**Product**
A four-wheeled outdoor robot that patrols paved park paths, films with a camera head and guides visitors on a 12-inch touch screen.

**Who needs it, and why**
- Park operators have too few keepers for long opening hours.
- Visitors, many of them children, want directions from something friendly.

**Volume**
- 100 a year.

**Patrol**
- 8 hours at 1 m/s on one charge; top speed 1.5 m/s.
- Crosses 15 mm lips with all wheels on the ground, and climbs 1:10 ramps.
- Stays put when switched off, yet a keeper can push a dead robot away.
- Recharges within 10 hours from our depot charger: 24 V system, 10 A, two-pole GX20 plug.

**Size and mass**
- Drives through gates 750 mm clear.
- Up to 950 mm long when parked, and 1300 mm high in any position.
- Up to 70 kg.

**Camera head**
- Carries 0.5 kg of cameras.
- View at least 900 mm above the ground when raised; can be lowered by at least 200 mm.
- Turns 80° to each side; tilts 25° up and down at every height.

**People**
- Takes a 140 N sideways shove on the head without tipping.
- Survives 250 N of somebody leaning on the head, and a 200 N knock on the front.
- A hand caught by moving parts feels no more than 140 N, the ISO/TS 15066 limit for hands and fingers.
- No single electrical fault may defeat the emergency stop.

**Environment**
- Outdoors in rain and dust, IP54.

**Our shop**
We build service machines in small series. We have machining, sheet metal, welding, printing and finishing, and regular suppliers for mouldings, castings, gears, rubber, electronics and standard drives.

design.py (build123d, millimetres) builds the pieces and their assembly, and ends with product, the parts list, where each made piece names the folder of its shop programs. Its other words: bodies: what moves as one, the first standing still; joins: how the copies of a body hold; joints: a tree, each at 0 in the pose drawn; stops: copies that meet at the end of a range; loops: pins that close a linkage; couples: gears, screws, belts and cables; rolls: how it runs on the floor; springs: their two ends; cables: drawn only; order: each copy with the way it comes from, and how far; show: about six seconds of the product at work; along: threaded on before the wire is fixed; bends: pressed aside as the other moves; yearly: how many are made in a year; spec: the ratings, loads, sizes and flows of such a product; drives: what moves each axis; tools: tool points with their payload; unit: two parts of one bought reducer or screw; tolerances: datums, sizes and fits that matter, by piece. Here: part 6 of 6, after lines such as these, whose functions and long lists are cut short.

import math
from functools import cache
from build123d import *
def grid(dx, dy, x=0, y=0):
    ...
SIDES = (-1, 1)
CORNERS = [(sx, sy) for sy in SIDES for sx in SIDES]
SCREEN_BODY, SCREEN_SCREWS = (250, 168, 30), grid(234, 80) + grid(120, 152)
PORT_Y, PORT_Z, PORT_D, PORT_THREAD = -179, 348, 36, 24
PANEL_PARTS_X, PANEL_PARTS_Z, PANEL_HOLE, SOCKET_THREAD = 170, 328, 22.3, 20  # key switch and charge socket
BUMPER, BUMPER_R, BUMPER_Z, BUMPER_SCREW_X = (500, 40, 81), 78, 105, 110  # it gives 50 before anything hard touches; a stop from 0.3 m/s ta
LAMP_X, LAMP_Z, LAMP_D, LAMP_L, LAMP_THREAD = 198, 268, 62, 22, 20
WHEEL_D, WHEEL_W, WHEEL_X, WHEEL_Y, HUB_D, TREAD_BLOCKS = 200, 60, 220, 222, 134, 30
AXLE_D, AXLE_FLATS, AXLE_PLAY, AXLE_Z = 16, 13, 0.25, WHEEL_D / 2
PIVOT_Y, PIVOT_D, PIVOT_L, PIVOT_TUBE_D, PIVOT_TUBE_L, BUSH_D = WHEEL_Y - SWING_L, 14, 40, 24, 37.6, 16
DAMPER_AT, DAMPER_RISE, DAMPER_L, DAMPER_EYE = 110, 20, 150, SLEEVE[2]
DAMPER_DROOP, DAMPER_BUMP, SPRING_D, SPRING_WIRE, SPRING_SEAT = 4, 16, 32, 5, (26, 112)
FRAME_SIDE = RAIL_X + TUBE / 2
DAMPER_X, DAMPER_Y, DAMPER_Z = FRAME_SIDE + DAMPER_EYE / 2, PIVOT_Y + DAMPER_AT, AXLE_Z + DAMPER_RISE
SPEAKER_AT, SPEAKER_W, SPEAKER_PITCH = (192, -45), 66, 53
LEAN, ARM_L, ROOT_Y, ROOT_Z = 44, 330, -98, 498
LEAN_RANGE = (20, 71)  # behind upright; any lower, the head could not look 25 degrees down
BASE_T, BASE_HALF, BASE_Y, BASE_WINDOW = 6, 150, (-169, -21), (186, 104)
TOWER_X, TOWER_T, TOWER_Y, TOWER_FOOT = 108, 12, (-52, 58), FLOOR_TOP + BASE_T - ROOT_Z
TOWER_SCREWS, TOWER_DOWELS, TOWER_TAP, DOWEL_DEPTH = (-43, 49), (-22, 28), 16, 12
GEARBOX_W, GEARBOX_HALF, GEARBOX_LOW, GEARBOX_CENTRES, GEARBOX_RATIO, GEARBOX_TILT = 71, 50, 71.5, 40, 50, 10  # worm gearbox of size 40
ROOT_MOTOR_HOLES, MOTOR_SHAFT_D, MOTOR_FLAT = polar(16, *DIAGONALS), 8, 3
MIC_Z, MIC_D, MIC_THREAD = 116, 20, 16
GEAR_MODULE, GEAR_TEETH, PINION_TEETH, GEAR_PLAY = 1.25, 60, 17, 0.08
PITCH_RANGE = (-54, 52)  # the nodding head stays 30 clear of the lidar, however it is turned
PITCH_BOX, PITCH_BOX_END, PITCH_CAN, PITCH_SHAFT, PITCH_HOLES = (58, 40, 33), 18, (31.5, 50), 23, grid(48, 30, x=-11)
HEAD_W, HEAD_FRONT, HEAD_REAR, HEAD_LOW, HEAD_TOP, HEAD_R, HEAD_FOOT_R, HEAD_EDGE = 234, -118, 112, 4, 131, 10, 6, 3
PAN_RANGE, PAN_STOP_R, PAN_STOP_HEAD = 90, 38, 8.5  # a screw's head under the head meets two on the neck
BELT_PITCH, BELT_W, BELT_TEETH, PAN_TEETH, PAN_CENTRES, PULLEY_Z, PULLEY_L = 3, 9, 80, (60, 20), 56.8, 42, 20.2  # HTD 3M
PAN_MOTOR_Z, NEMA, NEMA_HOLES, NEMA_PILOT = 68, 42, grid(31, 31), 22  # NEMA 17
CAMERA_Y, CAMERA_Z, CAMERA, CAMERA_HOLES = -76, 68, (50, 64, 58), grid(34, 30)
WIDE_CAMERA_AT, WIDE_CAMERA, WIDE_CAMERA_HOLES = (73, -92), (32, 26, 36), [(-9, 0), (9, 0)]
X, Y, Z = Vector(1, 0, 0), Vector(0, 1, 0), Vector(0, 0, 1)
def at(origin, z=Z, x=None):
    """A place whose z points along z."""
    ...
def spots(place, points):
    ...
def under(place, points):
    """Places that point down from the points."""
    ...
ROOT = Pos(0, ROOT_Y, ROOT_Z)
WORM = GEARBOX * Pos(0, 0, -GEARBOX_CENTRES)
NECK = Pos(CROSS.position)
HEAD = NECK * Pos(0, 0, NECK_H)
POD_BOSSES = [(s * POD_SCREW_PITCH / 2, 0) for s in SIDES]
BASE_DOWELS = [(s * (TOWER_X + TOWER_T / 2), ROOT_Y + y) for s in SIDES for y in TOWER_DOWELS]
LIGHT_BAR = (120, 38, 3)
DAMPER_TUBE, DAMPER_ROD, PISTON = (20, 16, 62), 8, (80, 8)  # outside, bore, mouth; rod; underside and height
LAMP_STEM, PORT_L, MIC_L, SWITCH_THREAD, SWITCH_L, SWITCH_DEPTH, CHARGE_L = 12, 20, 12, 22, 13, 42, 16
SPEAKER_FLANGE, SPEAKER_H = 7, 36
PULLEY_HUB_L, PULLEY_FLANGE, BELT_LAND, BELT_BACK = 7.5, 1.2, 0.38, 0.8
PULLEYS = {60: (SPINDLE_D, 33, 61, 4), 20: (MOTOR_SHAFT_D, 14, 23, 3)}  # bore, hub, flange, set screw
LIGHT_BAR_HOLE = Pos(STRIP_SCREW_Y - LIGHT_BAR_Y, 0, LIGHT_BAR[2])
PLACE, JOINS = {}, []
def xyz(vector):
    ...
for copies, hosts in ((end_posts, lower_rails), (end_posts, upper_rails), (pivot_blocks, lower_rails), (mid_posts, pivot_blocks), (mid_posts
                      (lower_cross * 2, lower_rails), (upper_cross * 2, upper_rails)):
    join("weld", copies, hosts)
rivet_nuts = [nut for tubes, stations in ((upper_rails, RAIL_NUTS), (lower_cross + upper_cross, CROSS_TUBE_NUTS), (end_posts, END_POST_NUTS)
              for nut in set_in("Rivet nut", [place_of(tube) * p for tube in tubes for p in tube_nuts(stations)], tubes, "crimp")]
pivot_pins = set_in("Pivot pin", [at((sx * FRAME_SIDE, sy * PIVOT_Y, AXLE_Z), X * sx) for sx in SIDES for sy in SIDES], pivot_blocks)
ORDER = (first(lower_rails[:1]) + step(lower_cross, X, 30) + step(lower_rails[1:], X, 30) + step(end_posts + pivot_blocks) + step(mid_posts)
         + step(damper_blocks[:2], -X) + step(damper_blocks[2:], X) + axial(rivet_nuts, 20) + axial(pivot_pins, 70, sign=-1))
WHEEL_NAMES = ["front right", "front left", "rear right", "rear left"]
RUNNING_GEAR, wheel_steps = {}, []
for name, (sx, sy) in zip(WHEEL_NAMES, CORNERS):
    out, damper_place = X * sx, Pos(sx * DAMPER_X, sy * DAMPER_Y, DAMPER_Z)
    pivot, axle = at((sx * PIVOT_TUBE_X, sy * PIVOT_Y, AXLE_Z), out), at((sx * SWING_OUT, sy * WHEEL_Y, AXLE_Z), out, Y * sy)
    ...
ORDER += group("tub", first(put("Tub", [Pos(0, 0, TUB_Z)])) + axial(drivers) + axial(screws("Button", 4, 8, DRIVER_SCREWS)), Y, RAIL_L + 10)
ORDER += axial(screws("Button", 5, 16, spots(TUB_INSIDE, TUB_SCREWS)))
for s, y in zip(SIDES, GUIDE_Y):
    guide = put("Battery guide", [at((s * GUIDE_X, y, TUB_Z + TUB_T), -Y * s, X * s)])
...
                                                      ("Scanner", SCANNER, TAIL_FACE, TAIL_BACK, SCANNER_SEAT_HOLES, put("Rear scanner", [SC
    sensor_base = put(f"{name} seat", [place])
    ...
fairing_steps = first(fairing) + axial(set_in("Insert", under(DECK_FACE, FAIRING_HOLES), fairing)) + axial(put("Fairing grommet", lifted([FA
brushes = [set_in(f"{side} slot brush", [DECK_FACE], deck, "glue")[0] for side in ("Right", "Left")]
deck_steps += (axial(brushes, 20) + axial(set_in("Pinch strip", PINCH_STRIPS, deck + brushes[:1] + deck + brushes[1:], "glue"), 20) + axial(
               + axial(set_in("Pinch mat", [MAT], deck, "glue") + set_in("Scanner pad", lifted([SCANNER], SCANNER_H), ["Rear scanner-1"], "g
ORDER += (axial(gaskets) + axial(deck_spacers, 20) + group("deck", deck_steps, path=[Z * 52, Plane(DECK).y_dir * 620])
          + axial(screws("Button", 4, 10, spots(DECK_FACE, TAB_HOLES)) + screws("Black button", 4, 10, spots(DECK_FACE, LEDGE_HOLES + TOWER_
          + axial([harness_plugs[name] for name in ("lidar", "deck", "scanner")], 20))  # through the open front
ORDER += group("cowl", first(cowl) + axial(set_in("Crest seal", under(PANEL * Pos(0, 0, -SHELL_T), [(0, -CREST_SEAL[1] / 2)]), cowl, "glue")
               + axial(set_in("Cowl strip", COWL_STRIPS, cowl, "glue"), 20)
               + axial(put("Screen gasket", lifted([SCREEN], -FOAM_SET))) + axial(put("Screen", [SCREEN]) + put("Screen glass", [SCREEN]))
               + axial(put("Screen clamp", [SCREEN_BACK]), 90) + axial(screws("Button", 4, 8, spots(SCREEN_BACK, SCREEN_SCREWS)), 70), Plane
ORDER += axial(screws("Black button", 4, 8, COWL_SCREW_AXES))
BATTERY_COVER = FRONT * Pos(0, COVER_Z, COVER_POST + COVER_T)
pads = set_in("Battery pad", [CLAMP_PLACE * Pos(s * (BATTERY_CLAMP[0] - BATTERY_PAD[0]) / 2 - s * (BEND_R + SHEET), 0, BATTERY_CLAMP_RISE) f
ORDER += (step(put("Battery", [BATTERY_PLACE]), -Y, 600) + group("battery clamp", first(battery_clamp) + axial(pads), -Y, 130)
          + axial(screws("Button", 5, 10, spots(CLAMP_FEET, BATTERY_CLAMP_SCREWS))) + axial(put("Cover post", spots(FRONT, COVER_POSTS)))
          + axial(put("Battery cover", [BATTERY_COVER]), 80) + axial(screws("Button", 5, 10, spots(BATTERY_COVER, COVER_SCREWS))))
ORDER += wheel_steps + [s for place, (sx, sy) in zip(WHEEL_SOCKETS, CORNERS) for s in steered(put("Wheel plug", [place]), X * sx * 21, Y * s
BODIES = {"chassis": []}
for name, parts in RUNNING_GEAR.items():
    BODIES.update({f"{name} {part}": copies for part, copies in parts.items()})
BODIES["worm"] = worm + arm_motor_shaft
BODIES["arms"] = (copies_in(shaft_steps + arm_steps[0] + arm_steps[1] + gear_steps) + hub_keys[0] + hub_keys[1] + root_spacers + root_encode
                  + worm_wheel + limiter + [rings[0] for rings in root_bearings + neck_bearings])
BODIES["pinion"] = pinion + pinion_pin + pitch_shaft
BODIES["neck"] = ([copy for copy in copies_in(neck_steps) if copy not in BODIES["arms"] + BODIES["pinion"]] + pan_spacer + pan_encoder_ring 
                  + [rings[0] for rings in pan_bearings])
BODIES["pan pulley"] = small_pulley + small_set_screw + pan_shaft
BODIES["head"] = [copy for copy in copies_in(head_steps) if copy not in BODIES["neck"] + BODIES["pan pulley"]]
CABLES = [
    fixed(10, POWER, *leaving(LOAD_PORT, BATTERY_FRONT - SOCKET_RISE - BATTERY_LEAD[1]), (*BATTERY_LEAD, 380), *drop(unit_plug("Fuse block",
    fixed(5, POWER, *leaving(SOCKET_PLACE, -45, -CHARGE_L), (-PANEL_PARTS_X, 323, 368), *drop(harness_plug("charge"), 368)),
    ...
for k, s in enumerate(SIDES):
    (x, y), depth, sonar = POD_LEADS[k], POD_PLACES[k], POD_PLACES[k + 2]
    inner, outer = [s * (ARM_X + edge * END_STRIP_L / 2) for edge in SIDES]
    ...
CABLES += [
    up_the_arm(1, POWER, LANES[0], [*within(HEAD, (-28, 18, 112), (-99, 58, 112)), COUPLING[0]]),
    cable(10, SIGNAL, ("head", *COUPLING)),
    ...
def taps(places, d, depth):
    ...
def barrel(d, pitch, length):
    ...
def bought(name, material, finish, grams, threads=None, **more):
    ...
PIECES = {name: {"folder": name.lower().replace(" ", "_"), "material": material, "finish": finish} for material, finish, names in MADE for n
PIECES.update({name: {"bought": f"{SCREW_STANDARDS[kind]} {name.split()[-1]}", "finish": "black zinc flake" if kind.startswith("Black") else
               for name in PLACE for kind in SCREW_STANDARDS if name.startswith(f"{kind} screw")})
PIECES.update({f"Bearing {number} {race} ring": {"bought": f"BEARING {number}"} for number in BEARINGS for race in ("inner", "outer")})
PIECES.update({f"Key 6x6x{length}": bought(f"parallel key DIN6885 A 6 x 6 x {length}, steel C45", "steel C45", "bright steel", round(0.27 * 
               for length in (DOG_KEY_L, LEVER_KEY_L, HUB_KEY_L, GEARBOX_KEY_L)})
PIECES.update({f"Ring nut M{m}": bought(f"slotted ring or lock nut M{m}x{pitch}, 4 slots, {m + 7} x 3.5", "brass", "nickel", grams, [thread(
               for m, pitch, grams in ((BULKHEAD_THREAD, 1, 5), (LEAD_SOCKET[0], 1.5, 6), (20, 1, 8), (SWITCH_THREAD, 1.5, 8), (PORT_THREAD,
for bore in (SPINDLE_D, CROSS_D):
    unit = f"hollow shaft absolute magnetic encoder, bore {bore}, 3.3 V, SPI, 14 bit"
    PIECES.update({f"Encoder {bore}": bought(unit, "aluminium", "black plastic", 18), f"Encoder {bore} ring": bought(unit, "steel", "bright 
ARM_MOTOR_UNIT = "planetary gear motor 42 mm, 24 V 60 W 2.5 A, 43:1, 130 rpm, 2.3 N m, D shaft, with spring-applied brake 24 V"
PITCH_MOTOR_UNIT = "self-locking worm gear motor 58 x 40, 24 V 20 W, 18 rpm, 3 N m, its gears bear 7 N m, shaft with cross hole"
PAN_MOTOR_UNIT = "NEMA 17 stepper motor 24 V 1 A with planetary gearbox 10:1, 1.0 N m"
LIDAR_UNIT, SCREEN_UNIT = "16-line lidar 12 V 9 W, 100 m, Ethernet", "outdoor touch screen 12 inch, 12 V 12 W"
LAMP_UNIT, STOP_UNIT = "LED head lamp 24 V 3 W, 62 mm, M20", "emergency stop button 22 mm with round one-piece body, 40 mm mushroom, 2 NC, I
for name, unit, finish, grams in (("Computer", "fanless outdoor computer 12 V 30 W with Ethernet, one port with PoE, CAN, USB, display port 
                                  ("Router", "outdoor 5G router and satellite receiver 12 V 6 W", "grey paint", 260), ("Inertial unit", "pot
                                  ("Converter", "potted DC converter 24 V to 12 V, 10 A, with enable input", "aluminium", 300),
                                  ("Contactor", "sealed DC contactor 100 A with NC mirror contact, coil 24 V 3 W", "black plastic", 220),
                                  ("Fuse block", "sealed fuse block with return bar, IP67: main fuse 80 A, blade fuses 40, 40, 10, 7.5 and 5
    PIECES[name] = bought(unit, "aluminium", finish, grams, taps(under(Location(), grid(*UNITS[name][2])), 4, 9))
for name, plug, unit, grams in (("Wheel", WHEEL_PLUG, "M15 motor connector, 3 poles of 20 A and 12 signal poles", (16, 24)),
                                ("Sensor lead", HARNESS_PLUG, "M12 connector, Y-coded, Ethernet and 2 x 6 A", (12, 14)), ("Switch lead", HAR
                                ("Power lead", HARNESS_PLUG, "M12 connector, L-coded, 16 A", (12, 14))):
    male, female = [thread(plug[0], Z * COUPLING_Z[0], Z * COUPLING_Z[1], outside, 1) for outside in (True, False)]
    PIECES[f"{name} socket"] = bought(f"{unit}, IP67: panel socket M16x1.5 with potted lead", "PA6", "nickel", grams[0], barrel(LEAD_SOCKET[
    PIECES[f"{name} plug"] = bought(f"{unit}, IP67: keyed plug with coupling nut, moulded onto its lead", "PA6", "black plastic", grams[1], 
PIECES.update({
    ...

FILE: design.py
    "Safety edge": bought("foam safety bumper 500 x 40 x 81 on an aluminium rail, 2 NC contacts, switches within 10 mm, 45 mm overtravel", "aluminium", "black rubber", 500,
                          taps(under(Location(), [(s * BUMPER_SCREW_X, 0) for s in SIDES]), 5, 11)),
    "Twin sonar": bought("twin ultrasonic sensor 5 V, RS-485, IP67", "aluminium", "#15191c plastic", 90, taps(under(Location(), POD_BOSSES), 4, 8)),
    "Depth camera": bought("stereo depth camera 5 V 2 W, USB, IP65", "aluminium", "black plastic", 110, taps(under(Location(), POD_BOSSES), 4, 8)),
    "Flank sonar": bought("ultrasonic sensor 5 V, RS-485, M24, IP67", "pbt", "black plastic", 20, barrel(PORT_THREAD, 1.5, PORT_L)),

    "Microphone": bought("weatherproof electret microphone for plug-in power, M16", "aluminium", "black plastic", 9, barrel(MIC_THREAD, 1.5, MIC_L)),
    "Head lamp": bought(LAMP_UNIT, "aluminium", "black anodised aluminium", 85, barrel(LAMP_THREAD, 1, LAMP_STEM)),
    "Head lamp lens": bought(LAMP_UNIT, "PC", "chrome", 14),
    "Emergency stop": bought(STOP_UNIT, "pa6", "yellow plastic", 42, barrel(SWITCH_THREAD, 1.5, SWITCH_L)),
    "Emergency stop mushroom": bought(STOP_UNIT, "pa6", "red plastic", 14),
    "Key switch": bought("key switch 22 mm, off, on and free with spring return, 4 poles, 24 V 5 A, with potted lead, IP65", "zinc", "chrome", 55, barrel(SWITCH_THREAD, 1.5, SWITCH_L)),
    "Charge socket": bought("sealed circular panel socket GX20, 2 poles, 10 A, with potted lead, IP65 under its cap", "zinc", "nickel", 22, barrel(SOCKET_THREAD, 1, CHARGE_L)),
    "Loudspeaker": bought("marine loudspeaker 66 x 66, IP65, 4 ohm, 5 W, four M4 threads", "zinc steel", "black plastic", 140,
                          taps(under(Location(), grid(SPEAKER_PITCH, SPEAKER_PITCH)), 4, SPEAKER_FLANGE)),
    "Fan": bought("snap-in filter fan for a 92 x 92 cut-out, 24 V 2.4 W, 25 m3/h, IP54", "ABS", "black plastic", 160),
    "Screen": bought(SCREEN_UNIT, "aluminium", "black plastic", 1000, taps(under(Pos(0, 0, -SCREEN_BODY[2]), SCREEN_SCREWS), 4, 9)),
    "Screen glass": bought(SCREEN_UNIT, "glass", "#0c1c2a plastic", 100),
    "Lidar": bought(LIDAR_UNIT, "aluminium", "aluminium", 780, taps([Rot(180, 0, 0)], 6, 10)),
    "Lidar window": bought(LIDAR_UNIT, "PC", "#0c2c48 plastic", 45),
    "Rear scanner": bought("2D laser scanner 12 V 3 W, Ethernet", "aluminium", "black plastic", 220, taps([Rot(180, 0, 0)], 6, 10)),
    "Antenna": bought("helical satellite and 5G antenna 38 x 42", "ASA", "black plastic", 35),
    "Right slot brush": bought("strip brush 244 long, nylon bristles 63, on elastic foam tape", "PA6", "black plastic", 19, flexible=True),
    "Left slot brush": bought("strip brush 244 long, nylon bristles 63, on elastic foam tape", "PA6", "black plastic", 19, flexible=True),
    "Arm motor": bought(ARM_MOTOR_UNIT, "steel", "zinc steel", 680, taps(spots(Location(), ROOT_MOTOR_HOLES), 4, 9)),
    "Arm motor brake": bought(ARM_MOTOR_UNIT, "steel", "blackened steel", 170),
    "Arm motor shaft": bought(ARM_MOTOR_UNIT, "steel", "bright steel", 15),
    "Pitch motor": bought(PITCH_MOTOR_UNIT, "zinc", "zinc steel", 375, taps(spots(Location(), PITCH_HOLES), 4, 9)),
    "Pitch motor shaft": bought(PITCH_MOTOR_UNIT, "steel", "bright steel", 15),
    "Pan motor": bought(PAN_MOTOR_UNIT, "steel", "blackened steel", 330, taps(spots(Location(), NEMA_HOLES), 3, 8)),
    "Pan motor shaft": bought(PAN_MOTOR_UNIT, "steel", "bright steel", 15),
    "Pan belt": bought("timing belt HTD 3M, 3 mm pitch, 9 wide, endless, 240 long, 80 teeth", "rubber", "black rubber", 4.7, flexible=True),
    "Zoom camera": bought("zoom network camera 4 W, 20x, PoE, with microphone input", "aluminium", "black plastic", 260, taps(under(Location(), CAMERA_HOLES), 4, 9)),
    "Wide camera": bought("wide-angle network camera 1.5 W, PoE", "aluminium", "black plastic", 45, taps(under(Location(), WIDE_CAMERA_HOLES), 4, 9)),
    "Light bar": bought("LED status light bar 24 V 1 W, supply looped through, adhesive back", "aluminium", "white plastic", 8, taps([LIGHT_BAR_HOLE], 3, LIGHT_BAR[2])),
})
for teeth, grams in zip(PAN_TEETH, (85, 10)):
    bore, hub, _, screw = PULLEYS[teeth]
    PIECES[f"Pulley {teeth} teeth"] = bought(f"timing pulley HTD 3M, {teeth} teeth, 9 mm belt, bore {bore}", "aluminium 6061", "aluminium", grams,
                                             taps([at((hub / 2, 0, PULLEY_HUB_L / 2), X)], screw, (hub - bore) / 2))


def hinge(name, on, moves, place, axis, span=None):
    return {"name": name, "type": "hinge", "on": on, "moves": moves, "at": xyz(place.position), "axis": xyz(axis), **({"range": list(span)} if span else {})}


def swing_angle(length):
    """How far the swing arm has risen when the damper has this length."""
    lower, upper = Vector(DAMPER_AT, DAMPER_RISE), Vector(DAMPER_AT, DAMPER_RISE + DAMPER_L)
    return round(lower.get_angle(upper) - math.degrees(math.acos((lower.length**2 + upper.length**2 - length**2) / (2 * lower.length * upper.length))), 2)


SWING_RANGE = [swing_angle(DAMPER_L + DAMPER_DROOP), swing_angle(DAMPER_L - DAMPER_BUMP)]
JOINTS, STOPS_MET, LOOPS, SPRINGS, DRIVES = [], [], [], [], []
for name, (sx, sy) in zip(WHEEL_NAMES, CORNERS):
    parts, eye = RUNNING_GEAR[name], Pos(sx * DAMPER_X, sy * DAMPER_Y, DAMPER_Z)
    swing, wheel, damper, rod = [f"{name} {part}" for part in parts]
    JOINTS += [hinge(swing, "chassis", swing, Pos(sx * (FRAME_SIDE + PIVOT_L / 2), sy * PIVOT_Y, AXLE_Z), X * sy, SWING_RANGE),
               hinge(wheel, swing, wheel, Pos(sx * WHEEL_X, sy * WHEEL_Y, AXLE_Z), X),
               hinge(damper, "chassis", damper, eye * Pos(0, 0, DAMPER_L), X * sy, (-3, 3)),
               {**hinge(rod, damper, rod, eye * Pos(0, 0, PISTON[0]), Z, (-DAMPER_DROOP, DAMPER_BUMP)), "type": "slide"}]
    STOPS_MET += [{"joint": swing, "at": end, "between": [parts["damper rod"][0], parts["damper"][0]]} for end in SWING_RANGE]
    LOOPS.append({"between": [rod, swing], "at": xyz(eye.position), "axis": xyz(X)})
    SPRINGS.append({"copy": parts["damper"][1], "from": [rod, xyz(eye.position + Z * SPRING_SEAT[0])], "to": [damper, xyz(eye.position + Z * SPRING_SEAT[1])]})
    DRIVES.append({"joint": wheel, "by": [parts["swing arm"][-1], parts["wheel"][0]], "rated": 13, "peak": 20, "speed": 860, "brake": True})
HEAD_DRIVES = [  # the gearbox passes on 0.44 of its motor's work at the least, the spur gears 0.96, the belt 0.92
    {"joint": "arms", "by": arm_motor[:1] + arm_motor_shaft, "rated": 40, "peak": 60, "speed": 15, "brake": True},
    {"joint": "neck pitch", "by": pitch_motor + pitch_shaft, "rated": 10, "peak": 16, "speed": 30},
    {"joint": "head pan", "by": pan_motor + pan_shaft, "rated": 1.5, "peak": 2.3, "speed": 60},
]

product = {
    "name": "Park patrol guide robot",
    "yearly": 100,
    "pieces": PIECES,
    "bodies": BODIES,
    "joins": JOINS,
    "joints": JOINTS + [
        hinge("arms", "chassis", "arms", ROOT, X, [LEAN - a for a in LEAN_RANGE[::-1]]),
        hinge("worm", "chassis", "worm", WORM, Plane(WORM).y_dir),
        hinge("neck pitch", "arms", "neck", NECK, X, PITCH_RANGE),
        hinge("pinion", "neck", "pinion", PINION, X),
        hinge("head pan", "neck", "head", HEAD * Pos(0, 0, 21), Z, (-PAN_RANGE, PAN_RANGE)),
        hinge("pan pulley", "head", "pan pulley", PULLEY_PLACES[1], -Z),
    ],
    "stops": STOPS_MET,
    "loops": LOOPS,
    "springs": SPRINGS,
    "couples": [
        {"follows": "worm", "drive": "arms", "ratio": -GEARBOX_RATIO, "between": worm + worm_wheel, "unit": True},
        {"follows": "pinion", "drive": "neck pitch", "ratio": GEAR_TEETH / PINION_TEETH, "between": pinion + gear},
        {"follows": "pan pulley", "drive": "head pan", "between": small_pulley + large_pulley, "belt": belt[0]},
    ],
    "bends": [[brush, f"Arm tube-{k + 1}"] for k, brush in enumerate(brushes)] + [[parts["damper rod"][1], parts["damper"][0]] for parts in RUNNING_GEAR.values()],
    "rolls": {"along": [0, -1, 0], "wheels": [[f"{name} wheel", parts["wheel"][2]] for name, parts in RUNNING_GEAR.items()]},
    "drives": DRIVES + HEAD_DRIVES,
    "tools": [{"on": "Zoom camera-1", "at": xyz((HEAD * Pos(0, CAMERA_Y, CAMERA_Z)).position), "payload_kg": 0.5}],
    "tolerances": {  # of the reamed dowel holes
        "Root base": {"features": [{"at": [x, y, BASE_T / 2], "position": 0.04} for x, y in BASE_DOWELS]},
        **{name: {"features": [{"at": [s * TOWER_T / 2, y, TOWER_FOOT + 5], "position": 0.04} for y in TOWER_DOWELS]} for s, name in zip(SIDES, ("Encoder tower", "Drive tower"))},
    },
    "cables": CABLES,
    "order": ORDER,
    "show": [
        {"move": {"roll": 500}, "seconds": 1.5},
        {"move": {"arms": 24, "neck pitch": -24}, "seconds": 1},
        {"move": {"head pan": 60}, "seconds": 0.8},
        {"move": {"head pan": -60}, "seconds": 1.2},
        {"move": {"head pan": 0, "arms": -20, "neck pitch": 40}, "seconds": 1.2},
        {"move": {"arms": 0, "neck pitch": 0, "roll": 800}, "seconds": 1},
    ],
    "spec": {
        "grams": 55000,
        "size": [638, 860, 1087],
        "volts": 24, "watts": 150, "run_hours": 8, "use": "vehicle, outdoor",  # on patrol at 1 m/s
        "ip": 54,
        "loads": [  # a hand's shove on the head, somebody leaning on it, a knock on the front, and the drives' peaks
            *[{"on": "Head hood-1", "newtons": newtons, "way": xyz(way), "at": xyz((HEAD * Pos(x, 0, z)).position)}
              for newtons, way, x, z in ((140, X, -HEAD_W / 2, HEAD_TOP - 2 * HEAD_R), (250, -Z, 0, HEAD_TOP))],
            {"on": "Battery cover-1", "newtons": 200, "way": xyz(Y), "at": xyz(BATTERY_COVER.position)},
            *[{"joint": drive["joint"], "newton_metres": drive["peak"]} for drive in HEAD_DRIVES],
        ],
        "mates": [["Pan motor bracket-1", "NEMA 17"]],
    },
}
